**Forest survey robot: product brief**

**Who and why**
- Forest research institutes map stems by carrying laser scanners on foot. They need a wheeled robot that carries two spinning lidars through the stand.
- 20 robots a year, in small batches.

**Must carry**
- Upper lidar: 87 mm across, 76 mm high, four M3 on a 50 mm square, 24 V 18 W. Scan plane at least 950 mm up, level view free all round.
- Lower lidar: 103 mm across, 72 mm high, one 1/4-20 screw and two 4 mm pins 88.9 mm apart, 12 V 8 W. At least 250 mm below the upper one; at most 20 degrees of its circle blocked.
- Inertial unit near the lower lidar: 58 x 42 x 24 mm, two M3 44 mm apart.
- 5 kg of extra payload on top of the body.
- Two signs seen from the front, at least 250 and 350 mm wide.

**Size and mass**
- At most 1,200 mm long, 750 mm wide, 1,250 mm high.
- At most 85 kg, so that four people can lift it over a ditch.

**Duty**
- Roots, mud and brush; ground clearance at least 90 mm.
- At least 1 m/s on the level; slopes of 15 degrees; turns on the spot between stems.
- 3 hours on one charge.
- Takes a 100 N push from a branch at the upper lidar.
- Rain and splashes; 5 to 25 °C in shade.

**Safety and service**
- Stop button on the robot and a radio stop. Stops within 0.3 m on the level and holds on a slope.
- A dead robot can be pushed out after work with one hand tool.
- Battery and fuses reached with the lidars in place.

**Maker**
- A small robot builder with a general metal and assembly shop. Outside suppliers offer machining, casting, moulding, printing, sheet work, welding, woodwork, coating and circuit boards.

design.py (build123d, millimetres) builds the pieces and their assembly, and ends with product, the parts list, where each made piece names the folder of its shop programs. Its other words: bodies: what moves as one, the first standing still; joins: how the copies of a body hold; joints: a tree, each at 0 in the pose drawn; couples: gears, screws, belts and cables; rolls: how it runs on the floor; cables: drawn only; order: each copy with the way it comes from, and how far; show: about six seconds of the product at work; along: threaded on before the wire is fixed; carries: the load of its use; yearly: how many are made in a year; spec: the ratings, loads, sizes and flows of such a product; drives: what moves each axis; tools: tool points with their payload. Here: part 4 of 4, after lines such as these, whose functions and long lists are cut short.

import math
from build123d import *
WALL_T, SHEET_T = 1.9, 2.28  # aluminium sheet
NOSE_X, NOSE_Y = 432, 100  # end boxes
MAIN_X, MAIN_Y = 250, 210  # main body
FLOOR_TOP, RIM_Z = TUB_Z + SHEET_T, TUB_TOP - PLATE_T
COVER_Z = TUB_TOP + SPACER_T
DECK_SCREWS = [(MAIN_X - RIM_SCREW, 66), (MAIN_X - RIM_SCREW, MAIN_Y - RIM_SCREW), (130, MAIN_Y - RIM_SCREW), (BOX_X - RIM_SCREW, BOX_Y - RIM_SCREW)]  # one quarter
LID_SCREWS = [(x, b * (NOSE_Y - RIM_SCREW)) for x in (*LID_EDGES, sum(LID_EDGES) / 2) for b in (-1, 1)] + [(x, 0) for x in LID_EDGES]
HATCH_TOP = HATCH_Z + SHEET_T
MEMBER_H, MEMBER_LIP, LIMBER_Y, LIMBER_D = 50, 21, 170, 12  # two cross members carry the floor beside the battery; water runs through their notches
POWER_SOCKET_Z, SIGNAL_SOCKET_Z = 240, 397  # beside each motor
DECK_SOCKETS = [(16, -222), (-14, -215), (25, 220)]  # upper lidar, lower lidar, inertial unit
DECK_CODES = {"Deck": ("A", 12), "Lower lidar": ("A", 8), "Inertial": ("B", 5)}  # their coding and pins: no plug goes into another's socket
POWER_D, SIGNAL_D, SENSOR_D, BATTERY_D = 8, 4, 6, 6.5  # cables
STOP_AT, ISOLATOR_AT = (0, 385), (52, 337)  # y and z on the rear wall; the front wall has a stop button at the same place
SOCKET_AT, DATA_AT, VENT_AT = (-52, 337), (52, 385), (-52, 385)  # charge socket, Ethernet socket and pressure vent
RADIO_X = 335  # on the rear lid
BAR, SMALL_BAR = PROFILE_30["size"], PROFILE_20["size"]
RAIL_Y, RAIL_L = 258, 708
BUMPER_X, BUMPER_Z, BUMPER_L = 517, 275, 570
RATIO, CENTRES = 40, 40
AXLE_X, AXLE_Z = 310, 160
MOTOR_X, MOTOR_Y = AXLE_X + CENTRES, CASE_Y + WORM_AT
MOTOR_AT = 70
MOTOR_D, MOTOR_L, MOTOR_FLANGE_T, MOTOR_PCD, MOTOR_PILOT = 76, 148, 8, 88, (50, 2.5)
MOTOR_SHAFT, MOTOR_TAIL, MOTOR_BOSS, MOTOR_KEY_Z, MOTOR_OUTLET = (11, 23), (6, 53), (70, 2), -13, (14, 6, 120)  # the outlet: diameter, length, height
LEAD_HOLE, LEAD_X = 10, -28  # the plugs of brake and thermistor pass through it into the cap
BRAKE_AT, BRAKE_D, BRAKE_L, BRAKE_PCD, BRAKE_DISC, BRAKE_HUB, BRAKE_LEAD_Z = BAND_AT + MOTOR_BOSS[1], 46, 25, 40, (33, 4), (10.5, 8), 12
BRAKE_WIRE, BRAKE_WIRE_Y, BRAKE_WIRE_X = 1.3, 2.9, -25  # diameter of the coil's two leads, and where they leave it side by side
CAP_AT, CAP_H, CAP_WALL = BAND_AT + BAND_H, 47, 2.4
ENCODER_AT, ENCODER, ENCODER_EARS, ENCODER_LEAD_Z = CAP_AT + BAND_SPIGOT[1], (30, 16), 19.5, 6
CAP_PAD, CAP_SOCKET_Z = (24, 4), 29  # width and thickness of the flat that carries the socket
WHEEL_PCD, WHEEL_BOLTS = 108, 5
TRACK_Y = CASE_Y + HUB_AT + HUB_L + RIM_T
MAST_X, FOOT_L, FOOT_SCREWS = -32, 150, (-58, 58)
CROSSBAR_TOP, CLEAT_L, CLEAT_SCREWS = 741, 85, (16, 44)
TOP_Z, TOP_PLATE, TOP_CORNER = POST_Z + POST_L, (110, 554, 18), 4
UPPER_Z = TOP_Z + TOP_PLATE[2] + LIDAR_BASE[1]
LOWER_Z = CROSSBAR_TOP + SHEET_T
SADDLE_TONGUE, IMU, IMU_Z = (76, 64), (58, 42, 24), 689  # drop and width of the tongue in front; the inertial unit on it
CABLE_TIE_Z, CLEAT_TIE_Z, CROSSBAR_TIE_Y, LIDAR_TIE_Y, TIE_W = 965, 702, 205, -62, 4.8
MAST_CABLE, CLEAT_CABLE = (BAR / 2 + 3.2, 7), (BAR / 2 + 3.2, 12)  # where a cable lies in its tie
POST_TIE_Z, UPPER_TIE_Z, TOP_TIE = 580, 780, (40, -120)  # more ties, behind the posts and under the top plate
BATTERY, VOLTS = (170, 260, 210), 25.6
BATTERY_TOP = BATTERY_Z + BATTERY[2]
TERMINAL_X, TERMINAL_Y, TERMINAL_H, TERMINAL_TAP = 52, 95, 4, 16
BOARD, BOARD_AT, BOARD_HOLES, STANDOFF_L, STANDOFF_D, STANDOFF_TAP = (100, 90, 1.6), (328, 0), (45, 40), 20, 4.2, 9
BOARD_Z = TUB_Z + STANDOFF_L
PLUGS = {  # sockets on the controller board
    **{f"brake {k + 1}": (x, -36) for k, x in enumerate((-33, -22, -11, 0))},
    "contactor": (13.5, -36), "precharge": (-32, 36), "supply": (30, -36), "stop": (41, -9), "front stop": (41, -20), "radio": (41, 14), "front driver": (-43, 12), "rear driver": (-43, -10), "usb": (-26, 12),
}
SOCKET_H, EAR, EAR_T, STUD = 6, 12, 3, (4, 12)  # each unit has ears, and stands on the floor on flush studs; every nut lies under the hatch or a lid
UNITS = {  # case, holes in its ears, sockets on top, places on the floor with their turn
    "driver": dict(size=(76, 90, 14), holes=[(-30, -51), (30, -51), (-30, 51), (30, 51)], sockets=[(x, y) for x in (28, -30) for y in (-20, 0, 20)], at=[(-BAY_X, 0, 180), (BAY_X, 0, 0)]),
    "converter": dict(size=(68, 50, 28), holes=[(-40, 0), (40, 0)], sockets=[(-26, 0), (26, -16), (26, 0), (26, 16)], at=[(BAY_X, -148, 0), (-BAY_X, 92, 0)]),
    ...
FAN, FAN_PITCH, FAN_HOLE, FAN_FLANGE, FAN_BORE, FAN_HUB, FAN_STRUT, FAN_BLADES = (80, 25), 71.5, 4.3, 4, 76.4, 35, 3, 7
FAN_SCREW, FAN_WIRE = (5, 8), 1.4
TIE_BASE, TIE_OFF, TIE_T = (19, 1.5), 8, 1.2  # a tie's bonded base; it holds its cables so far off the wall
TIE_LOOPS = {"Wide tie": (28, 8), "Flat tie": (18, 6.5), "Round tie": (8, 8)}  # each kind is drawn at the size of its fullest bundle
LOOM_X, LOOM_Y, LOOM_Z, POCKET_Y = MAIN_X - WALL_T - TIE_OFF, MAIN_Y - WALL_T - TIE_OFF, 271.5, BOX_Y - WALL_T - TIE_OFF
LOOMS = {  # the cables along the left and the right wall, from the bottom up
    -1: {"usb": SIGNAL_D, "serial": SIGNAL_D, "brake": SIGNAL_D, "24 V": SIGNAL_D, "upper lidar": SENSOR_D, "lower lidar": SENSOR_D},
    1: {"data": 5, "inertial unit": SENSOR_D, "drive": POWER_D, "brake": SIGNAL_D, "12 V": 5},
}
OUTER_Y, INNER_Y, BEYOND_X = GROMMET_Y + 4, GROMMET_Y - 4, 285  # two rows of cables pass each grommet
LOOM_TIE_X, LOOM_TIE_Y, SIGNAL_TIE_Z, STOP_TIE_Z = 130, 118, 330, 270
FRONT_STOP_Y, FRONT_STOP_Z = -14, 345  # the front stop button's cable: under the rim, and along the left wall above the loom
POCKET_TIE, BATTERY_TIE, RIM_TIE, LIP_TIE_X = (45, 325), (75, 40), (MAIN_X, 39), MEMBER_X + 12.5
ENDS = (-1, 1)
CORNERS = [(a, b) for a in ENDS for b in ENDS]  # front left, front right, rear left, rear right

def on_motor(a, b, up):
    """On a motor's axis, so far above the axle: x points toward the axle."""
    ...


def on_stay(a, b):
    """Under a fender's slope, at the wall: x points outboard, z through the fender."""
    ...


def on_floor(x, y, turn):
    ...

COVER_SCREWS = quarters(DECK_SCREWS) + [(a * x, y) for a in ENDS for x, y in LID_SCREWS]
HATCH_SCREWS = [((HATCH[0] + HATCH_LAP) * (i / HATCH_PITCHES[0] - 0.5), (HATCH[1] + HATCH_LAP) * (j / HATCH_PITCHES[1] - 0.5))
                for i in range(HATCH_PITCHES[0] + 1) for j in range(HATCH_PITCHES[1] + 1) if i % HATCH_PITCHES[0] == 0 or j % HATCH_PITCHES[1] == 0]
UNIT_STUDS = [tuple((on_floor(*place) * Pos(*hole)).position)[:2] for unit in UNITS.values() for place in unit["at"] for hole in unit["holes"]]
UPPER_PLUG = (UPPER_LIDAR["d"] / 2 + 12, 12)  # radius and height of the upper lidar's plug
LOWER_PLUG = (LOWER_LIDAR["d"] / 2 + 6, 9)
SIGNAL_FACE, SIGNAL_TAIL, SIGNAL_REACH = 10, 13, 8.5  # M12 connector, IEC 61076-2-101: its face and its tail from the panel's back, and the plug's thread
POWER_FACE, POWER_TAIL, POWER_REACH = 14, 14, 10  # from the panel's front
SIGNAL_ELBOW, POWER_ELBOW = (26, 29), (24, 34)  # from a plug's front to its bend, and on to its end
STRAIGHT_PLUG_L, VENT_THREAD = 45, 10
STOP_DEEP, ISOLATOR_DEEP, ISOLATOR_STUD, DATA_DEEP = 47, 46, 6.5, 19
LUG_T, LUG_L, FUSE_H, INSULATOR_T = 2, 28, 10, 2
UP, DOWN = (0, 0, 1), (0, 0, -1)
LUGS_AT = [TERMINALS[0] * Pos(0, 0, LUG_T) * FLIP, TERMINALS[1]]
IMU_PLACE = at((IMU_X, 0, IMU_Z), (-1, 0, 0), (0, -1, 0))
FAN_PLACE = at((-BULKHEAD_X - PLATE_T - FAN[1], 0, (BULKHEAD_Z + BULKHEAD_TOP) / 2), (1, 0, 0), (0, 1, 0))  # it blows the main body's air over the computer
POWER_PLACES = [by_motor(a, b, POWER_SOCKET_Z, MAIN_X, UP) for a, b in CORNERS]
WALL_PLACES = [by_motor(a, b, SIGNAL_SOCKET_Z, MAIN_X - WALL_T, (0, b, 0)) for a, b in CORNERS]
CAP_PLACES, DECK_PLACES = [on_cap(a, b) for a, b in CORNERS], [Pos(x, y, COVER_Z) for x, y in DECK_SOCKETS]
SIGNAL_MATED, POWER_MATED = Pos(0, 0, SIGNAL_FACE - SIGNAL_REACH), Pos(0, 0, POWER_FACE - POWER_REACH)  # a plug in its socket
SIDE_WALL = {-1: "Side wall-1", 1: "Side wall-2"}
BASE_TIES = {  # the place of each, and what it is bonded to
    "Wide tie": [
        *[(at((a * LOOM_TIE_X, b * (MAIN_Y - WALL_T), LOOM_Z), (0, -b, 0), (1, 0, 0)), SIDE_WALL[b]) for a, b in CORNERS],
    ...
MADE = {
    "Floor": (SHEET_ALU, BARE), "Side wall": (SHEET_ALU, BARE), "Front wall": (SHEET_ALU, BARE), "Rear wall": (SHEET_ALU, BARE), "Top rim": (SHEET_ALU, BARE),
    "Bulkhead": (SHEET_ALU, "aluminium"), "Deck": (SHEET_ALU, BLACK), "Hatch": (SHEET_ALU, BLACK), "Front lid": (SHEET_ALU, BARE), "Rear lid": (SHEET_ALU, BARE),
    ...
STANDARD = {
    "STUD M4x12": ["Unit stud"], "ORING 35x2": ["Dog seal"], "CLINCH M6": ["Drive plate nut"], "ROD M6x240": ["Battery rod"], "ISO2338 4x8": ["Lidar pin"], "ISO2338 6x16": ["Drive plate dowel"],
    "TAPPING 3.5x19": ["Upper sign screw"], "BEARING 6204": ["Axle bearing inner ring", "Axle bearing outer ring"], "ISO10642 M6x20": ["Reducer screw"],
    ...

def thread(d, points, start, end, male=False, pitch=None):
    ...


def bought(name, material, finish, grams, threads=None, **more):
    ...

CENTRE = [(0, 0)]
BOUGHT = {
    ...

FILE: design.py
    "Charge socket": bought("charge socket, 3 female contacts, keyed, 30 V 10 A, M16, IP67 when open", "brass", "nickel", 22, thread(16, CENTRE, 0, -11, True, 1.5)),
    "Data socket": bought("Ethernet panel socket M12 X, 8 female contacts, M16, IP67 when open", "brass", "nickel", 21, thread(16, CENTRE, 0, -15, True, 1.5)),
    "Radio receiver": bought("radio receiver 2.4 GHz, 5 V, with aerial and two stop relays that open when the link is lost, M16 stud, IP67", "ASA", "black plastic", 60, thread(16, CENTRE, 0, -14, True, 1.5)),
    "Stop button": bought("emergency stop button 22 mm, 40 mm head, twist release, 2 NC", "PA6", "red plastic", 56, thread(22, CENTRE, 0, -13, True, 1.5)),
    "Isolator": bought("battery isolator switch 32 V 100 A, with key and stud covers", "PA6", "red plastic", 110, thread(22, CENTRE, -WALL_T, 11, True, 1.5)),
}


def some(name, count, group=0):
    """The copies of one group, where a piece comes in equal groups: one for each corner, end or side."""
    return [f"{name}-{group * count + k + 1}" for k in range(count)]


def one(name, k):
    return f"{name}-{k + 1}"


def handed(name, k):
    """The left or right piece at corner k."""
    a, b = CORNERS[k]
    return one(f"{'Left' if a == b else 'Right'} {name}", k // 2)


def put(copies, way=UP, travel=60, then=()):
    copies = [copies] if isinstance(copies, str) else copies
    first = [round(v * travel, 3) for v in way]
    return {"put": copies, "path": [first, *map(list, then)]} if then else {"put": copies, "from": list(way), "travel": travel}


def group(name, first, *steps):
    return {"group": name, "steps": [{"put": [first] if isinstance(first, str) else first}, *steps]}


def bonded_seal(name, k):
    return [one(f"{name} seal ring", k), one(f"{name} seal lip", k)]


WHEELS = ["front left", "front right", "rear left", "rear right"]
OUT_OF_TUB = [(0, 0, 300)]


def rounded_way(place):
    return tuple(round(v, 4) for v in place.z_axis.direction)


def tub_steps():
    """The clinch nuts and studs go in while the pieces are open. Each bulkhead is set between both side walls and welded to them."""
    return [
        group("rim", "Top rim-1", put(some("Clinch nut", len(COVER_SCREWS)), DOWN, 10)),
        *[group(f"side wall {side + 1}", one("Side wall", side), put(some("Arm nut", 4, side) + some("Arm nut", 4, side + 2), (0, -b, 0), 10)) for side, b in enumerate(ENDS)],
        *[group(f"bulkhead {end + 1}", one("Bulkhead", end), *[put(some("Drive plate nut", 4, 2 * end + side), (0, -b, 0), 10) for side, b in enumerate(ENDS)]) for end in range(2)],
        {"put": ["Floor-1"]}, put(some("Unit stud", len(UNIT_STUDS)) + some("Standoff", 4), DOWN, 25), put("@side wall 1", UP, 20),
        put("@bulkhead 1", UP, 280), put("@bulkhead 2", UP, 280), put(some("Cross member", 2), UP, 280), put("@side wall 2", (0, 1, 0), 220),
        put("Front wall-1", (-1, 0, 0), 20), put("Rear wall-1", (1, 0, 0), 20), put("@rim", UP, 20),
    ]


def tie_steps(*supports, then=OUT_OF_TUB, travel=40):
    """The bases that are bonded to these pieces."""
    return [put(one(name, k), rounded_way(place), travel, then) for name, ties in BASE_TIES.items() for k, (place, on) in enumerate(ties) if on in supports]


def drive_steps(k):
    """One wheel drive, built and run on the bench. The bearing is pressed on by its inner ring; with it the axle slides into its housing."""
    a, b = CORNERS[k]
    out, inward, toward_axle, forward = (0, b, 0), (0, -b, 0), (-a, 0, 0), (-1, 0, 0)
    return [
        group(f"axle {k + 1}", one("Axle", k), put([one("Axle bearing inner ring", k), one("Axle bearing outer ring", k)], out, 70), put(one("Axle key", k), forward, 20)),
        group(f"axle housing {k + 1}", one("Axle housing", k), put(one("Shaft seal", k), out, 20), put(f"@axle {k + 1}", inward, 100), put(one("Bearing circlip", k), inward, 110), put(one("Seal sleeve", k), out)),
        group(f"hub {k + 1}", one("Hub", k), put(one("Hub bush", k), out)), group(f"dog {k + 1}", one("Freewheel dog", k), put(one("Dog seal", k), out, 30)),
        group(f"cap {k + 1}", one("Motor cap", k), put(one("Cap socket", k), (a, 0, 0), 15, [(0, 0, -60)]), put(one("Cap socket nut", k), toward_axle, 20)),
        group(f"motor {k + 1}", [one("Motor", k), one("Motor rotor", k)], put(one("Motor key", k), toward_axle), put(one("Brake key", k), toward_axle),
              put([one("Brake", k), one("Brake leads", k), one("Brake disc", k)]), put(some("Brake screw", 3, k)), put(one("Brake housing", k)), put(some("Brake housing screw", 3, k)),
              put([one("Encoder", k), one("Encoder disc", k)]), put(some("Encoder screw", 2, k)), put(f"@cap {k + 1}"),
              put(one("Motor cap screw", 2 * k), (0, a, 0), 20), put(one("Motor cap screw", 2 * k + 1), (0, -a, 0), 20)),
        group(f"plate {k + 1}", handed("drive plate", k), put(some("Drive plate dowel", 2, k), inward, 20)),
        group(f"drive {k + 1}", [one(f"Reducer {part}", k) for part in ("case", "wheel", "worm")], put(f"@axle housing {k + 1}", out, 100), put(some("Axle housing screw", 4, k), out, 100),
              put(f"@hub {k + 1}", out), put(one("Hub shim", k), out), put(one("Hub circlip", k), out), put(f"@dog {k + 1}", out),
              *[put(one(name, k), out) for name in ("Hub lock washer", "Hub screw", "Dog washer", "Dog circlip")],
              put(f"@motor {k + 1}"), put(some("Motor screw", 4, k), UP, 240), put(f"@plate {k + 1}", inward, 20), put(some("Reducer screw", 4, k), inward, 30)),
        put(f"@drive {k + 1}", out, 230), put(some("Drive plate screw", 4, k), out, 220),
    ]


def socket_steps(k):
    a = CORNERS[k][0]
    return [put(one("Power socket", k), (a, 0, 0), 30), put(one("Power socket nut", k), (-a, 0, 0), 40, OUT_OF_TUB),
            put(one("Signal socket", k), (-a, 0, 0), 45, OUT_OF_TUB), put(one("Signal socket nut", k), (a, 0, 0), 20)]


def plug_steps(k):
    a, b = CORNERS[k]
    return [put(one(f"{name} plug", k), (way * a, 0, 0), 12, [(0, 200 * b, 0) if name == "Power" else (0, 0, 100)]) for name, way in (("Power", 1), ("Signal", 1), ("Cap", -1))]


def bumper_steps(end):
    a, corners = ENDS[end], (2 * end, 2 * end + 1)
    return [
        group(f"bumper {end + 1}", one("Bumper", end), *[put(some("Bumper nut", 2, k), (0, CORNERS[k][1], 0), 180) for k in corners],
              put([handed("bumper arm", k) for k in corners], (-a, 0, 0), 20), put(some("Bumper screw", 4, end), (-a, 0, 0), 170)),
        put(f"@bumper {end + 1}", (a, 0, 0), 100), *[put(some("Arm bolt", 4, k), (0, CORNERS[k][1], 0), 220) for k in corners],
    ]


def fender_steps(k):
    a, b = CORNERS[k]
    over = rounded_way(on_stay(a, b))
    return [
        put(one("Fender stay", k), (0, b, 0), 120), put(some("Stay screw", 2, k), (0, b, 0), 130), put(some("Stay nut", 2, k), (0, -b, 0), 40, OUT_OF_TUB),
        group(f"fender {k + 1}", handed("fender", k), put(one("Fender post", k)), put(one("Lower post screw", k), DOWN, 120)),
        put(f"@fender {k + 1}", (0, b, 0), 230), put(some("Fender screw", 2, k), over, 25, [(0, 130 * b, 0)]),
        put(some("Fender nut", 2, k), tuple(-v for v in over), 12, [(0, 130 * b, 0)]), put(one("Fender foot screw", k), UP, 170),
    ]


def wheel_steps(k):
    """The wheel is bolted up and inflated on the bench, and goes on and off whole."""
    b = CORNERS[k][1]
    out, inward = (0, b, 0), (0, -b, 0)
    return [
        group(f"wheel {k + 1}", one("Rim half", 2 * k), put([one("Tyre", k), one("Inner tube", k)], out, 110), put(one("Rim half", 2 * k + 1), out, 70),
              put(some("Rim screw", WHEEL_BOLTS, k), out, 80), put(some("Rim nut", WHEEL_BOLTS, k), inward, 80)),
        put(f"@wheel {k + 1}", out, 130), put(some("Wheel washer", WHEEL_BOLTS, k), out, 80), put(some("Wheel bolt", WHEEL_BOLTS, k), out, 80),
    ]


def lidar(name):
    return [f"{name} lidar-1", f"{name} lidar window-1", f"{name} lidar rotor-1"]


ORDER = [
    *tub_steps(), *bumper_steps(0), *bumper_steps(1), *[put(one("Grommet", k), (-a, 0, 0), 70, OUT_OF_TUB) for k, (a, b) in enumerate(CORNERS)],
    *tie_steps(*SIDE_WALL.values(), "Rear wall-1", *some("Cross member", 2)), *tie_steps("Top rim-1", then=[(-60, 0, 0), *OUT_OF_TUB]),
    *[step for k in range(4) for step in (*socket_steps(k), *drive_steps(k))],
    put(some("Cross tie", 4), DOWN, 80), *[put(some("Cross tie screw", 2, k), (0, b, 0), 220) for k, (a, b) in enumerate(CORNERS)],
    *[step for k in range(4) for step in plug_steps(k)],
    put("Stop button-1", (1, 0, 0)), put("Panel nut-1", (-1, 0, 0), 60, OUT_OF_TUB), put("Charge socket-1", (1, 0, 0), 30), put("Locknut-1", (-1, 0, 0), 40, OUT_OF_TUB),
    put("Isolator-1", (-1, 0, 0), 80, OUT_OF_TUB), put("Panel nut-2", (1, 0, 0)), put("Data socket-1", (1, 0, 0), 30), put("Locknut-2", (-1, 0, 0), 40, OUT_OF_TUB),
    put("Pressure vent-1", (1, 0, 0), 30), put("Locknut-3", (-1, 0, 0), 40, OUT_OF_TUB), put("Drain-1", DOWN, 30), put("Drain nut-1", UP, 20, [(-30, 0, 0), *OUT_OF_TUB]),
    *[step for side, b in enumerate(ENDS) for step in (
        group(f"step {side + 1}", one("Step bar", side), *[put([one("Step nut", 2 * end + side), one("Fender foot nut", 2 * end + side)], (a, 0, 0)) for end, a in enumerate(ENDS)]),
        put(f"@step {side + 1}", (0, b, 0), 30), *[put(copies, (0, -b, 0), 40, OUT_OF_TUB) for k in (side, side + 2) for copies in (bonded_seal("Step", k), one("Step screw", k))])],
    *[step for k in range(4) for step in fender_steps(k)],
    put(some("Battery rod", 2), UP, 280), put(some("Battery rod nut", 2), UP, 280), put(some("Floor nut", 2), DOWN, 80), put("Battery pad-1", UP, 280),
    put(["Fan frame-1", "Fan rotor-1"], (-1, 0, 0), 30, OUT_OF_TUB), put(some("Fan screw", 4), (1, 0, 0), 60, OUT_OF_TUB),
    *[put([one("Motor driver sink", k), one("Motor driver", k)], UP, 290) for k in range(2)],
    put(["Converter 24 V-1", "Converter 12 V-1", "Contactor-1", "Fuse block-1", "Computer-1", "Network switch-1", *some("Lidar interface", 2)], UP, 290),
    put("Shunt regulator-1", UP, 40, [(0, -30, 0), *OUT_OF_TUB]), put("Controller board-1", UP, 290), put(some("Board screw", 4), UP, 290), put(some("Unit nut", len(UNIT_STUDS)), UP, 290),
    put("Stop button-2", (-1, 0, 0)), put("Panel nut-3", (1, 0, 0), 60, OUT_OF_TUB),  # it reaches over the computer
    *[group(f"rail {side + 1}", one("Rail", side), put(some("Rail nut", 3, side) + some("Mast foot nut", 2, side), (-1, 0, 0), 440)) for side in range(2)],
    group("deck", "Deck-1", put(some("Hatch nut", len(HATCH_SCREWS)), DOWN, 10), put([f"{name} socket-1" for name in DECK_CODES], DOWN, 20), put(some("Deck socket nut", 3), UP, 20),
          put("@rail 1", UP, 20), put("@rail 2", UP, 20), *[put(bonded_seal("Rail", k), DOWN, 20) for k in range(6)], put(some("Rail screw", 6), DOWN, 20),
          put("Hatch gasket-1"), put(some("Hatch spacer", len(HATCH_SCREWS)))),
    put(["Deck gasket-1", *some("Lid gasket", 2)]), put(some("Gasket spacer", len(COVER_SCREWS))), put("@deck"), put(some("Deck screw", 4 * len(DECK_SCREWS))), put(some("Upper post screw", 4)),
    put("Battery-1", UP, 290), put("Battery clamp-1", UP, 90), put(some("Battery clamp nut", 2), UP, 90), *tie_steps("Battery-1", then=(), travel=90),
    put("Main fuse-1", UP, 90), put(["Plus lug-1", "Minus lug-1"], UP, 90), put("Terminal insulator-1", UP, 90), put(some("Terminal washer", 2), UP, 90),
    put(some("Terminal conical washer", 2), UP, 90), put(["Plus terminal screw-1", "Minus terminal screw-1"], UP, 100),
    put("Hatch-1"), put(some("Hatch screw", len(HATCH_SCREWS))),
    group("rear lid", "Rear lid-1", put("Radio receiver-1", UP, 30), put("Locknut-4", DOWN, 30)),
    put("Front lid-1"), put("@rear lid"), put(some("Lid screw", 2 * len(LID_SCREWS))),
    *[group(f"post {side + 1}", one("Mast post", side), put(some("Cleat nut", 2, side), DOWN, 200), put(one("Mast foot", side), DOWN, 20), put(one("Mast post screw", side), DOWN),
            put(one("Cleat", side), (0, -b, 0), 20), put(some("Cleat washer", 2, side), (0, -b, 0), 20), put(some("Cleat screw", 2, side), (0, -b, 0))) for side, b in enumerate(ENDS)],
    group("saddle", "Lidar saddle-1", put(some("Lidar pin", 2), UP, 20), put("Inertial unit-1", (-1, 0, 0), 20), put(some("Inertial unit screw", 2), (1, 0, 0), 40)),
    group("crossbar", "Crossbar-1", *[put([one("Saddle nut", side), one("Lower sign nut", side)], (0, b, 0), 220) for side, b in enumerate(ENDS)],
          put("@saddle", UP, 5, [(-60, 0, 0)]), put(some("Saddle screw", 2), (-1, 0, 0), 20), put(lidar("Lower"), UP, 20), put("Lower lidar washer-1", DOWN), put("Lower lidar screw-1", DOWN),
          put("Lower sign-1", DOWN), put(some("Lower sign washer", 2), (1, 0, 0), 20), put(some("Lower sign screw", 2), (1, 0, 0), 30)),
    group("upper lidar", "Lidar base-1", put(lidar("Upper"), UP, 20), put(some("Upper lidar screw", 4), DOWN, 30)),
    group("top", "Top plate-1", put("@upper lidar", UP, 20), put(some("Lidar base washer", 4), DOWN, 20), put(some("Lidar base screw", 4), DOWN, 40)),
    put("@post 1"), put("@post 2"), put(some("Mast foot washer", 4), UP, 540), put(some("Mast foot screw", 4), UP, 580),
    put("@crossbar", UP, 580), put(some("Crossbar screw", 2), UP, 340),
    put("@top"), put(some("Top plate washer", 2), UP, 110), put(some("Top plate screw", 2), UP, 150),
    put("Upper sign-1", (-1, 0, 0), 460), put(some("Upper sign screw", 2), (-1, 0, 0), 480),
    put([f"{name} plug-1" for name in DECK_CODES], UP, 20), *tie_steps(*some("Mast post", 2), "Top plate-1", then=()),
    {"put": ["Cable tie-1", *some("Crossbar tie", 2), "Lidar tie-1", "Cleat tie-1"], "in_place": "tied"},
    *[step for k in range(4) for step in wheel_steps(k)],
]

BODIES = {"frame": ["Floor-1"]}
JOINTS, COUPLES, DRIVES = [], [], []
# Screws in tapped holes and hammer nuts go in with thread locker, but for the hub screws (25 N m, on wedge-lock washers) and the terminal screws (9 N m, on conical washers)
# Computer, drivers, converters and shunt regulator stand on heat-conducting paste
# Drive plates, axle housings, bumper arms, stays, battery rods, floor studs, their screws through the tub, and each motor's flange, band and cap are bedded in a sealant that stays soft and holds nothing
JOINS = [
    *[[wall, plate, "weld"] for wall in ("Side wall-1", "Side wall-2", "Front wall-1", "Rear wall-1") for plate in ("Floor-1", "Top rim-1")],  # TIG
    *[[side, end, "weld"] for side in some("Side wall", 2) for end in ("Front wall-1", "Rear wall-1")],  # TIG, outside corners
    *[[bulkhead, side, "weld"] for bulkhead in some("Bulkhead", 2) for side in some("Side wall", 2)],  # TIG, stitched along the flanges' edges
    *[[member, sheet, "weld"] for member in some("Cross member", 2) for sheet in ("Floor-1", *some("Side wall", 2))],  # TIG, stitched on both sides, and welded through at the ends
    *[[nut, "Top rim-1", "press"] for nut in some("Clinch nut", len(COVER_SCREWS))],  # clinched: the sheet flows into a groove in the shank
    *[[nut, "Deck-1", "press"] for nut in some("Hatch nut", len(HATCH_SCREWS))],
    *[[nut, one("Side wall", k % 2), "press"] for k in range(4) for nut in some("Arm nut", 4, k)],
    *[[nut, one("Bulkhead", k // 2), "press"] for k in range(4) for nut in some("Drive plate nut", 4, k)],
    *[[copy, "Top rim-1", "glue"] for copy in ("Deck gasket-1", *some("Lid gasket", 2), *some("Gasket spacer", len(COVER_SCREWS)))],  # they stay on when a cover is lifted
    *[[copy, "Deck-1", "glue"] for copy in ("Hatch gasket-1", *some("Hatch spacer", len(HATCH_SCREWS)))],
    *[[stud, "Floor-1", "press"] for stud in some("Unit stud", len(UNIT_STUDS)) + some("Standoff", 4)],  # clinched in the same way
    *[[pin, "Lidar saddle-1", "press"] for pin in some("Lidar pin", 2)],
    ["Battery pad-1", "Floor-1", "glue"],  # self-adhesive
    ["Cable tie-1", "Mast post-1", "tie"], ["Cleat tie-1", "Mast post-2", "tie"], *[[tie, "Crossbar-1", "tie"] for tie in (*some("Crossbar tie", 2), "Lidar tie-1")],
    *[[one(name, k), on, "glue"] for name, ties in BASE_TIES.items() for k, (_, on) in enumerate(ties)],  # two-part acrylic, on a sanded face
]
for k, (name, (a, b)) in enumerate(zip(WHEELS, CORNERS)):
    wheel, rotor = f"{name} wheel", f"{name} rotor"
    BODIES[wheel] = [*[one(n, k) for n in ("Axle", "Axle key", "Reducer wheel", "Axle bearing inner ring", "Seal sleeve", "Hub", "Hub bush", "Hub shim", "Hub circlip", "Freewheel dog", "Dog seal",
                                           "Hub lock washer", "Hub screw", "Dog washer", "Dog circlip", "Tyre", "Inner tube")],
                     *some("Rim half", 2, k), *[c for n in ("Rim screw", "Rim nut", "Wheel washer", "Wheel bolt") for c in some(n, WHEEL_BOLTS, k)]]
    BODIES[rotor] = [one(n, k) for n in ("Motor rotor", "Motor key", "Reducer worm", "Brake key", "Brake disc", "Encoder disc")]
    JOINTS += [{"name": wheel, "type": "hinge", "on": "frame", "moves": wheel, "at": [a * AXLE_X, b * TRACK_Y, AXLE_Z], "axis": [0, -1, 0]},
               {"name": rotor, "type": "hinge", "on": "frame", "moves": rotor, "at": [a * MOTOR_X, b * MOTOR_Y, AXLE_Z], "axis": [0, 0, 1]}]
    COUPLES.append({"follows": rotor, "drive": wheel, "ratio": -a * RATIO, "between": [one("Reducer worm", k), one("Reducer wheel", k)], "unit": True})
    # Rated: 0.9 N m x 40 x 0.70. Peak: 2 N m at 32 A x 40 x 0.45, the reducer's efficiency from rest. 75 rpm
    DRIVES.append({"joint": wheel, "by": [one("Motor", k), one("Motor rotor", k)], "rated": 25, "peak": 35, "speed": 450, "brake": True})
    JOINS += [[one("Axle bearing inner ring", k), one("Axle", k), "press"], [one("Shaft seal", k), one("Axle housing", k), "press"], [one("Hub bush", k), one("Hub", k), "press"],
              *[[dowel, handed("drive plate", k), "press"] for dowel in some("Drive plate dowel", 2, k)],
              [one("Encoder disc", k), one("Motor rotor", k), "press"]]  # its hub has a set screw
for name, z in (("Lower", LOWER_Z), ("Upper", UPPER_Z)):
    scanner = f"{name.lower()} lidar"
    BODIES[scanner] = [f"{name} lidar rotor-1"]
    JOINTS.append({"name": scanner, "type": "hinge", "on": "frame", "moves": scanner, "at": [MAST_X, 0, z], "axis": [0, 0, 1]})
    DRIVES.append({"joint": scanner, "by": [f"{name} lidar-1", f"{name} lidar rotor-1"], "rated": 0.02, "peak": 0.05, "speed": 7200, "brake": False})  # 20 turns a second at most
BODIES["fan"] = ["Fan rotor-1"]
JOINTS.append({"name": "fan", "type": "hinge", "on": "frame", "moves": "fan", "at": list(FAN_PLACE.position), "axis": [1, 0, 0]})
DRIVES.append({"joint": "fan", "by": ["Fan frame-1", "Fan rotor-1"], "rated": 0.002, "peak": 0.004, "speed": 18000, "brake": False})


def cable(d, colour, *corners):
    """A cable along straight runs, bent round each corner."""
    points, through = [Vector(c) for c in corners], []
    ways = [(q - p).normalized() for p, q in zip(points, points[1:])]
    through.append((points[0], ways[0]))
    for corner, before, after in zip(points[1:], ways, ways[1:]):
        reach = 3.4 * d * math.tan(math.radians(before.get_angle(after)) / 2)
        through += [(corner - before * reach, before), (corner + after * reach, after)]
    through.append((points[-1], ways[-1]))
    return {"d": d, "finish": f"{colour} rubber", "through": [["frame", [round(v, 2) for v in p], [round(v, 4) for v in way]] for p, way in through]}


def socket(name, number, copy=0):
    """The top of a unit's socket."""
    unit = UNITS[name]
    return tuple((on_floor(*unit["at"][copy]) * Pos(*unit["sockets"][number], unit["size"][2] + SOCKET_H)).position)


def plug(name):
    return (BOARD_AT[0] + PLUGS[name][0], BOARD_AT[1] + PLUGS[name][1], BOARD_Z + BOARD[2])


def level(z, *via):
    return [(x, y, z) for x, y in via]


def drop(z, end, *via):
    """Along at height z, then down into a socket."""
    return [*level(z, *via, end[:2]), end]


def rise(z, start, *via):
    """Out of a socket up to height z, then along."""
    return [start, *level(z, start[:2], *via)]


def jumper(d, colour, start, end, z, *via):
    """From one socket up to height z, across, and down into another."""
    return cable(d, colour, *rise(z, start), *drop(z, end, *via))


def lane(b, name):
    """The height of a cable in the left or the right loom."""
    sizes = list(LOOMS[b].values())[:list(LOOMS[b]).index(name) + 1]
    return LOOM_Z - TIE_LOOPS["Wide tie"][0] / 2 + sum(sizes) - sizes[-1] / 2


def to_end_box(a, b, x=BEYOND_X):
    """From the side wall round the corner, along the end wall, and through the outer half of a grommet."""
    return [(a * LOOM_X, b * LOOM_Y), (a * LOOM_X, b * OUTER_Y), (a * x, b * OUTER_Y)]


def through(a, b):
    """From a bay straight through the inner half of a grommet."""
    return [(a * (LOOM_X - 10), b * INNER_Y), (a * BEYOND_X, b * INNER_Y)]


def over_member(a, off, start, end):
    """Along a cross member's flange, so far toward the bay from the middle of its tie."""
    return level(LIP_Z, (a * (LIP_TIE_X + off), start), (a * (LIP_TIE_X + off), end))


def placed(place, *points):
    return [tuple((place * Pos(*p)).position) for p in points]


def drive_cables(k):
    """Outside, the motor's lead drops straight to its plug, well clear of the tyre, and a cord from its cap loops above the fender.
    Inside, the leads of brake and encoder are tied to the end wall."""
    a, b = CORNERS[k]
    y, (bend, arm), (power_bend, power_arm), loop = b * MOTOR_Y, SIGNAL_ELBOW, POWER_ELBOW, 28
    power_end, = placed(POWER_PLACES[k] * POWER_MATED, (power_arm, 0, power_bend))
    outlet = (a * (MOTOR_X - MOTOR_D / 2 - MOTOR_OUTLET[1]), y, AXLE_Z + MOTOR_AT + MOTOR_OUTLET[2])
    cap, wall = [placed(place * SIGNAL_MATED, (arm, 0, bend), (arm + loop, 0, bend)) for place in (CAP_PLACES[k], WALL_PLACES[k])]
    encoder, brake = [[(a * x, y + side * b * SIGNAL_D / 2, z) for x, z in DOWN_END_WALL] for side in ENDS]
    output = plug(f"brake {k + 1}")
    way = to_end_box(1, b, output[0])
    height, way = (lane(b, "brake"), [(-LOOM_X, b * LOOM_Y), *way]) if a < 0 else (lane(b, "brake") + SIGNAL_D, way[1:])
    return [
        cable(POWER_D, "black", *rise(outlet[2], power_end), outlet),
        cable(SENSOR_D, "black", *cap, *wall[::-1]),
        cable(POWER_D, "black", (a * (MAIN_X - POWER_TAIL), y, POWER_SOCKET_Z), *drop(POWER_SOCKET_Z, socket("driver", 1 + a * b, k // 2), (a * 205, y))),
        cable(SIGNAL_D, "grey", *brake, *drop(height, output, brake[-1][:2], *way)),
        cable(SIGNAL_D, "black", *encoder, (a * 195, b * 45, 295), *drop(240, socket("driver", 4 + a * b, k // 2))),
    ]


def cap_leads(k):
    """The two leads of the brake and the thermistor's twin lead rise beside the brake and through the housing's top; with the encoder's they plug into the cap's socket."""
    place, end, z, apart = on_motor(*CORNERS[k], 0), MOTOR_D / 2 - CAP_PAD[1] - SIGNAL_TAIL, CAP_AT + CAP_SOCKET_Z, 3
    brake, encoder, rise = BRAKE_AT + BRAKE_LEAD_Z, ENCODER_AT + ENCODER_LEAD_Z, LEAD_X - 2
    return [
        *[cable(BRAKE_WIRE, colour, *placed(place, (BRAKE_WIRE_X, y, brake), (rise, y, brake), (rise, y, z), (end, y, z)))
          for colour, y in (("red", BRAKE_WIRE_Y - BRAKE_WIRE / 2), ("black", BRAKE_WIRE_Y + BRAKE_WIRE / 2))],
        cable(2, "white", *placed(place, (rise, -apart, BRAKE_AT), (rise, -apart, z), (end, -apart, z))),
        cable(2.4, "black", *placed(place, (-ENCODER[0] / 2 - 3, 0, encoder), (LEAD_X + 1, 0, encoder), (LEAD_X + 1, 0, z), (end, 0, z))),
    ]


def fan_leads():
    """Plus and minus leave the top of the frame side by side, and end in one plug on the computer."""
    x, y, z = socket("computer", 1)
    top = FAN_PLACE.position + Vector(FAN_STRUT / 2, 0, FAN[0] / 2)
    return [jumper(FAN_WIRE, colour, (top.X, off, top.Z), (x, y + off, z), top.Z + 12) for colour, off in (("red", -1), ("black", 1))]


def deck_lead(k, name, off):
    """From a deck socket in a service loop round the side box, where it is tied, and forward along the loom."""
    (x, y), (tie_x, tie_z), b = DECK_SOCKETS[k], POCKET_TIE, 1 if DECK_SOCKETS[k][1] > 0 else -1
    loop = [(x, y, COVER_Z - SIGNAL_TAIL), (x, y, 395), (tie_x + off, b * POCKET_Y, tie_z + 25)]
    return [*loop, *level(lane(b, name), (tie_x + off, b * POCKET_Y), (-60, b * LOOM_Y))]


def to_deck(k):
    """The last run of a mast cable, into its plug."""
    return placed(DECK_PLACES[k] * SIGNAL_MATED, (0, 0, STRAIGHT_PLUG_L + 25), (0, 0, STRAIGHT_PLUG_L))


LIP_Z, BATTERY_TIE_Z, RIM_TIE_Z = FLOOR_TOP + MEMBER_H + TIE_OFF, BATTERY_TOP + TIE_OFF, RIM_Z - TIE_OFF
DOWN_END_WALL = [(MAIN_X - WALL_T - SIGNAL_TAIL, SIGNAL_SOCKET_Z), (218, SIGNAL_SOCKET_Z), (218, 375), (LOOM_X, SIGNAL_TIE_Z + 15), (LOOM_X, SIGNAL_TIE_Z - 20)]
FROM_LUGS = [[*placed(lug, (LUG_L, 0, 4)), (TERMINAL_X, b * BATTERY_TIE[1], BATTERY_TIE_Z)] for lug, b in zip(LUGS_AT, ENDS)]
UNDER_RIM = {b: level(RIM_TIE_Z, (RIM_TIE[0] - 30, b * RIM_TIE[1]), (RIM_TIE[0] + 40, b * RIM_TIE[1])) for b in ENDS}
DOWN_REAR_WALL = {b: [(NOSE_X - WALL_T - TIE_OFF, 2.5 * b, STOP_TIE_Z + z) for z in (35, -20)] for b in ENDS}
STUDS = [(NOSE_X - ISOLATOR_DEEP, ISOLATOR_AT[0] + side * 2 * ISOLATOR_STUD, ISOLATOR_AT[1]) for side in ENDS]
UPPER_OUT, LOWER_OUT = (MAST_X + UPPER_PLUG[0], 0, UPPER_Z + UPPER_PLUG[1]), (MAST_X, -LOWER_PLUG[0], LOWER_Z + LOWER_PLUG[1])
IMU_OUT, = placed(IMU_PLACE, (-IMU[0] / 2 - SOCKET_H, 0, IMU[2] / 2))
BEHIND_POST, BEHIND_CLEAT = (MAST_X + MAST_CABLE[0], MAST_CABLE[1] - RAIL_Y), (MAST_X + CLEAT_CABLE[0], RAIL_Y - BAR / 2 + CLEAT_CABLE[1])
POST_TIE_X, ON_CROSSBAR_Z = MAST_X + BAR / 2 + TIE_OFF, CROSSBAR_TOP - BAR / 2 + MAST_CABLE[0]
ON_CROSSBAR = {b: level(ON_CROSSBAR_Z, (MAST_X + MAST_CABLE[1], 105 * b), (MAST_X + MAST_CABLE[1], (CROSSBAR_TIE_Y + 9) * b), (POST_TIE_X, b * (RAIL_Y - SENSOR_D / 2))) for b in ENDS}
UNDER_TOP = [(MAST_X + TOP_TIE[0], TOP_TIE[1] + y) for y in (15, -15)]
UPPER_DOWN = [(POST_TIE_X, -RAIL_Y - SENSOR_D / 2, z) for z in (UPPER_TIE_Z + 30, POST_TIE_Z - 40)]
DOWN_POST = {b: [(*ON_CROSSBAR[b][-1][:2], POST_TIE_Z + z) for z in (30, -15)] for b in ENDS}

# Supply rails
#   25.6 V, 80 A: battery, terminal fuse, isolator, battery bar of the fuse block (10 mm2). The minus bar is in the fuse block.
#   25.6 V drives: battery bar, contactor, drive bar (10 mm2). Every lead that leaves the drive bar has a fuse of its own there:
#     2 x 40 A, one driver for each axle (2 x 6 mm2); each channel draws 20 A at most.
#     10 A, the shunt regulator (2 x 1.5 mm2), which holds the rail under 30 V when the motors feed back and the battery is cut off.
#     2 A, the precharge lead (2 x 0.33 mm2): the board charges the rail through 22 ohm, 1.2 A at most, before it closes the contactor.
#     It measures the rail and reads the mirror contact, so a weld bars the next start.
#   25.6 V control, 5 A: battery bar to the controller board, which makes 5 V, 1 A for its processor and the radio.
#   25.6 V stop loop, 1.5 A: board, first contacts of both stop buttons in series, first radio relay, board; only this feeds the contactor coil, the precharge and the four brake coils.
#   5 V enable: board, second contacts of both stop buttons in series, second radio relay, enable input of both drivers; either stop switches the motors off without the contactor or the processor.
#   12 V, 8 A: converter (7.5 A fuse) to computer, network switch and lower lidar.   24 V, 2 A: converter (5 A fuse) to the upper lidar.
# Loads
#   Each motor, 14.5 A and 32 A at the peak: a channel of its axle's driver, 3 x 2.5 mm2, through a power socket.
#     The driver holds it to 32 A for 10 s, then to 14.5 A, and cuts it off at 110 C in the winding.
#   Each encoder and thermistor: inputs of the same channel, which counts, commutates and holds the speed.   Each brake, 0.29 A: brake output of the board.
#     These three share a 12-core cord from the motor's cap to a signal socket.
#   Contactor coil, 0.25 A, and mirror contact: contactor socket of the board.   Drivers: a serial port of the board each, which reads back counts, currents and temperatures.
#   Lidars: one cable each, through a deck socket of its own kind, to an interface box; then Ethernet through the switch, which also feeds the data socket.
#   Inertial unit, through a third kind of deck socket, and board: USB to the computer.   Fan, 12 V 0.18 A: two leads to the computer's fan output.
CABLES = [
    cable(BATTERY_D, "red", *FROM_LUGS[0], (120, -BATTERY_TIE[1], BATTERY_TIE_Z), *UNDER_RIM[1], (345, *STUDS[0][1:]), STUDS[0]),  # battery to isolator
    cable(BATTERY_D, "red", STUDS[1], (350, *STUDS[1][1:]), *drop(280, socket("fuse block", 7), (290, INNER_Y), (LOOM_X - 10, INNER_Y))),  # isolator to fuse block
    cable(BATTERY_D, "black", *FROM_LUGS[1], *drop(BATTERY_TIE_Z, socket("fuse block", 0), (100, BATTERY_TIE[1]))),  # battery minus
    cable(BATTERY_D, "red", *rise(LIP_Z, socket("fuse block", 1)), *over_member(1, 5.75, 55, -12), *drop(258, socket("contactor", 0), (112, -50))),
    cable(BATTERY_D, "red", *rise(LIP_Z, socket("fuse block", 2)), *over_member(1, -0.75, 62, -20), *drop(258, socket("contactor", 1), (104, -70))),
    jumper(POWER_D, "black", socket("fuse block", 6), socket("driver", 1, 1), 252),
    cable(POWER_D, "black", *rise(235, socket("fuse block", 11)), *drop(lane(1, "drive"), socket("driver", 1, 0), (174, LOOM_Y), (-LOOM_X, LOOM_Y), (-LOOM_X, 95))),
    cable(5, "black", *rise(LIP_Z, socket("fuse block", 3)), *over_member(1, -6.5, 72, -110), *drop(LIP_Z, socket("converter", 0, 0))),
    jumper(5, "black", socket("fuse block", 5), socket("converter", 0, 1), lane(1, "12 V"), (170, 163), (170, LOOM_Y), (-205, LOOM_Y), (-205, 125)),
    jumper(5, "black", socket("fuse block", 10), plug("supply"), 274, *through(1, 1)),
    jumper(5, "black", socket("fuse block", 9), socket("shunt", 0), 269, *through(1, 1)),
    jumper(4, "red", socket("fuse block", 8), plug("precharge"), 264, *through(1, 1)),
    cable(6, "black", *rise(410, (TERMINAL_X, 0, BATTERY_TOP + TERMINAL_H)), *UNDER_RIM[-1], (350, *SOCKET_AT), (NOSE_X - 16, *SOCKET_AT)),  # battery to charge socket
    *[c for k in range(4) for c in drive_cables(k) + cap_leads(k)],
    cable(5, "yellow", (NOSE_X - STOP_DEEP, *STOP_AT), (362, *STOP_AT), (362, -2.5, 345), *DOWN_REAR_WALL[-1], *drop(225, plug("stop"))),
    cable(SIGNAL_D, "yellow", (STOP_DEEP - NOSE_X, *STOP_AT), (-355, *STOP_AT), *level(RIM_TIE_Z, (-290, FRONT_STOP_Y), (-220, FRONT_STOP_Y)),
          *level(FRONT_STOP_Z, (-190, -LOOM_Y), (190, -LOOM_Y)), *level(RIM_TIE_Z, (220, FRONT_STOP_Y), (290, FRONT_STOP_Y)), *drop(330, plug("front stop"))),  # front stop button
    cable(5, "grey", (RADIO_X, 0, COVER_Z + SHEET_T - 14), (RADIO_X, 0, 395), (295, 3, 365), (295, 3, 315), *DOWN_REAR_WALL[1], *drop(225, plug("radio"))),  # its slack lets the lid be lifted
    jumper(4, "grey", socket("contactor", 2), plug("contactor"), 275.5, *through(1, -1)),
    jumper(4, "grey", socket("driver", 4, 0), plug("front driver"), lane(-1, "serial"), (-LOOM_X, -95), (-LOOM_X, -LOOM_Y), *to_end_box(1, -1)),
    jumper(4, "grey", socket("driver", 4, 1), plug("rear driver"), 259.5, *through(1, -1)),
    jumper(4, "black", socket("computer", 0), plug("usb"), lane(-1, "usb"), *to_end_box(-1, -1)[::-1], *to_end_box(1, -1, 300)),

    jumper(4, "black", socket("converter", 2, 1), socket("computer", 5), 279, *through(-1, 1)),
    jumper(4, "black", socket("converter", 3, 1), socket("switch", 0), 222),
    cable(4, "black", *rise(LIP_Z, socket("converter", 1, 1)), *over_member(-1, 5, 45, -50), *drop(LIP_Z, socket("interface", 1, 1))),
    jumper(4, "black", socket("converter", 1, 0), socket("interface", 1, 0), lane(-1, "24 V"), (180, -LOOM_Y), (-165, -LOOM_Y)),
    jumper(5, "blue", socket("switch", 1), socket("computer", 3), 260, *through(-1, 1)),
    cable(5, "blue", *rise(LIP_Z, socket("switch", 3)), *over_member(-1, 0, 95, -70), *drop(LIP_Z, socket("interface", 2, 1))),
    cable(5, "blue", *rise(LIP_Z, socket("switch", 4)), *over_member(-1, -5, 110, -120), *drop(LIP_Z, socket("interface", 2, 0))),
    cable(5, "blue", *rise(lane(1, "data"), socket("switch", 2), (-180, LOOM_Y), *to_end_box(1, 1), (320, 85)), (350, 85, 370), (385, *DATA_AT), (NOSE_X - DATA_DEEP, *DATA_AT)),
    *fan_leads(),
    cable(SENSOR_D, "black", UPPER_OUT, (UPPER_OUT[0] + 24, 0, UPPER_OUT[2]), *level(TOP_Z - TIE_OFF, (UPPER_OUT[0] + 24, -25), *UNDER_TOP, BEHIND_POST),
          (*BEHIND_POST, CABLE_TIE_Z - 40), *UPPER_DOWN, *to_deck(0)),  # upper lidar
    cable(SENSOR_D, "black", LOWER_OUT, (MAST_X, LIDAR_TIE_Y - 8, LOWER_OUT[2]), *ON_CROSSBAR[-1], DOWN_POST[-1][1], *to_deck(1)),  # lower lidar
    cable(SENSOR_D, "black", IMU_OUT, (IMU_OUT[0], 62, IMU_Z), (IMU_OUT[0], 62, ON_CROSSBAR_Z), *ON_CROSSBAR[1],
          *[(*BEHIND_CLEAT, CLEAT_TIE_Z + z) for z in (10, -20)], *DOWN_POST[1], *to_deck(2)),  # inertial unit
    cable(SENSOR_D, "black", *deck_lead(0, "upper lidar", SENSOR_D), *drop(lane(-1, "upper lidar"), socket("interface", 0, 0), (-180, -LOOM_Y))),
    cable(SENSOR_D, "black", *deck_lead(1, "lower lidar", -SENSOR_D), *drop(lane(-1, "lower lidar"), socket("interface", 0, 1), (-205, -LOOM_Y), (-205, -130))),
    cable(SENSOR_D, "black", *deck_lead(2, "inertial unit", 0), *drop(lane(1, "inertial unit"), socket("computer", 4), *to_end_box(-1, 1))),
]

product = {
    "name": "Forest survey rover",
    "yearly": 20,
    "pieces": {
        **{name: {"folder": name.lower().replace(" ", "_"), "material": material, "finish": finish} for name, (material, finish) in MADE.items()},
        **{name: {"bought": size, **({"finish": "zinc steel"} if size.startswith(("ISO4762", "ISO7380")) else {})} for size, names in STANDARD.items() for name in names},
        **BOUGHT,
    },
    "bodies": BODIES,
    "joins": JOINS,
    "joints": JOINTS,
    "couples": COUPLES,
    "drives": DRIVES,
    "rolls": {"along": [-1, 0, 0], "wheels": [[f"{name} wheel", one("Tyre", k)] for k, name in enumerate(WHEELS)]},  # it also turns, by running one side against the other
    "tools": [{"on": "Hatch-1", "at": [120, 0, HATCH_TOP], "payload_kg": 5}],
    "carries": [{"on": ["Hatch-1"], "newtons": 50}],
    "cables": CABLES,
    "order": ORDER,
    "show": [
        {"move": {"lower lidar": 360, "upper lidar": 360, "fan": 720}, "seconds": 1},
        {"move": {"roll": 700, "lower lidar": 1440, "upper lidar": 1440, "fan": 2880}, "seconds": 3},
        {"move": {"roll": 0, "lower lidar": 2160, "upper lidar": 2160, "fan": 4320}, "seconds": 2},
    ],
    "spec": {
        "size": [2 * BUMPER_X + BAR, 678, 1127],
        "grams": 65000,
        "volts": VOLTS,
        "watts": 270,
        "run_hours": 3,
    },
}
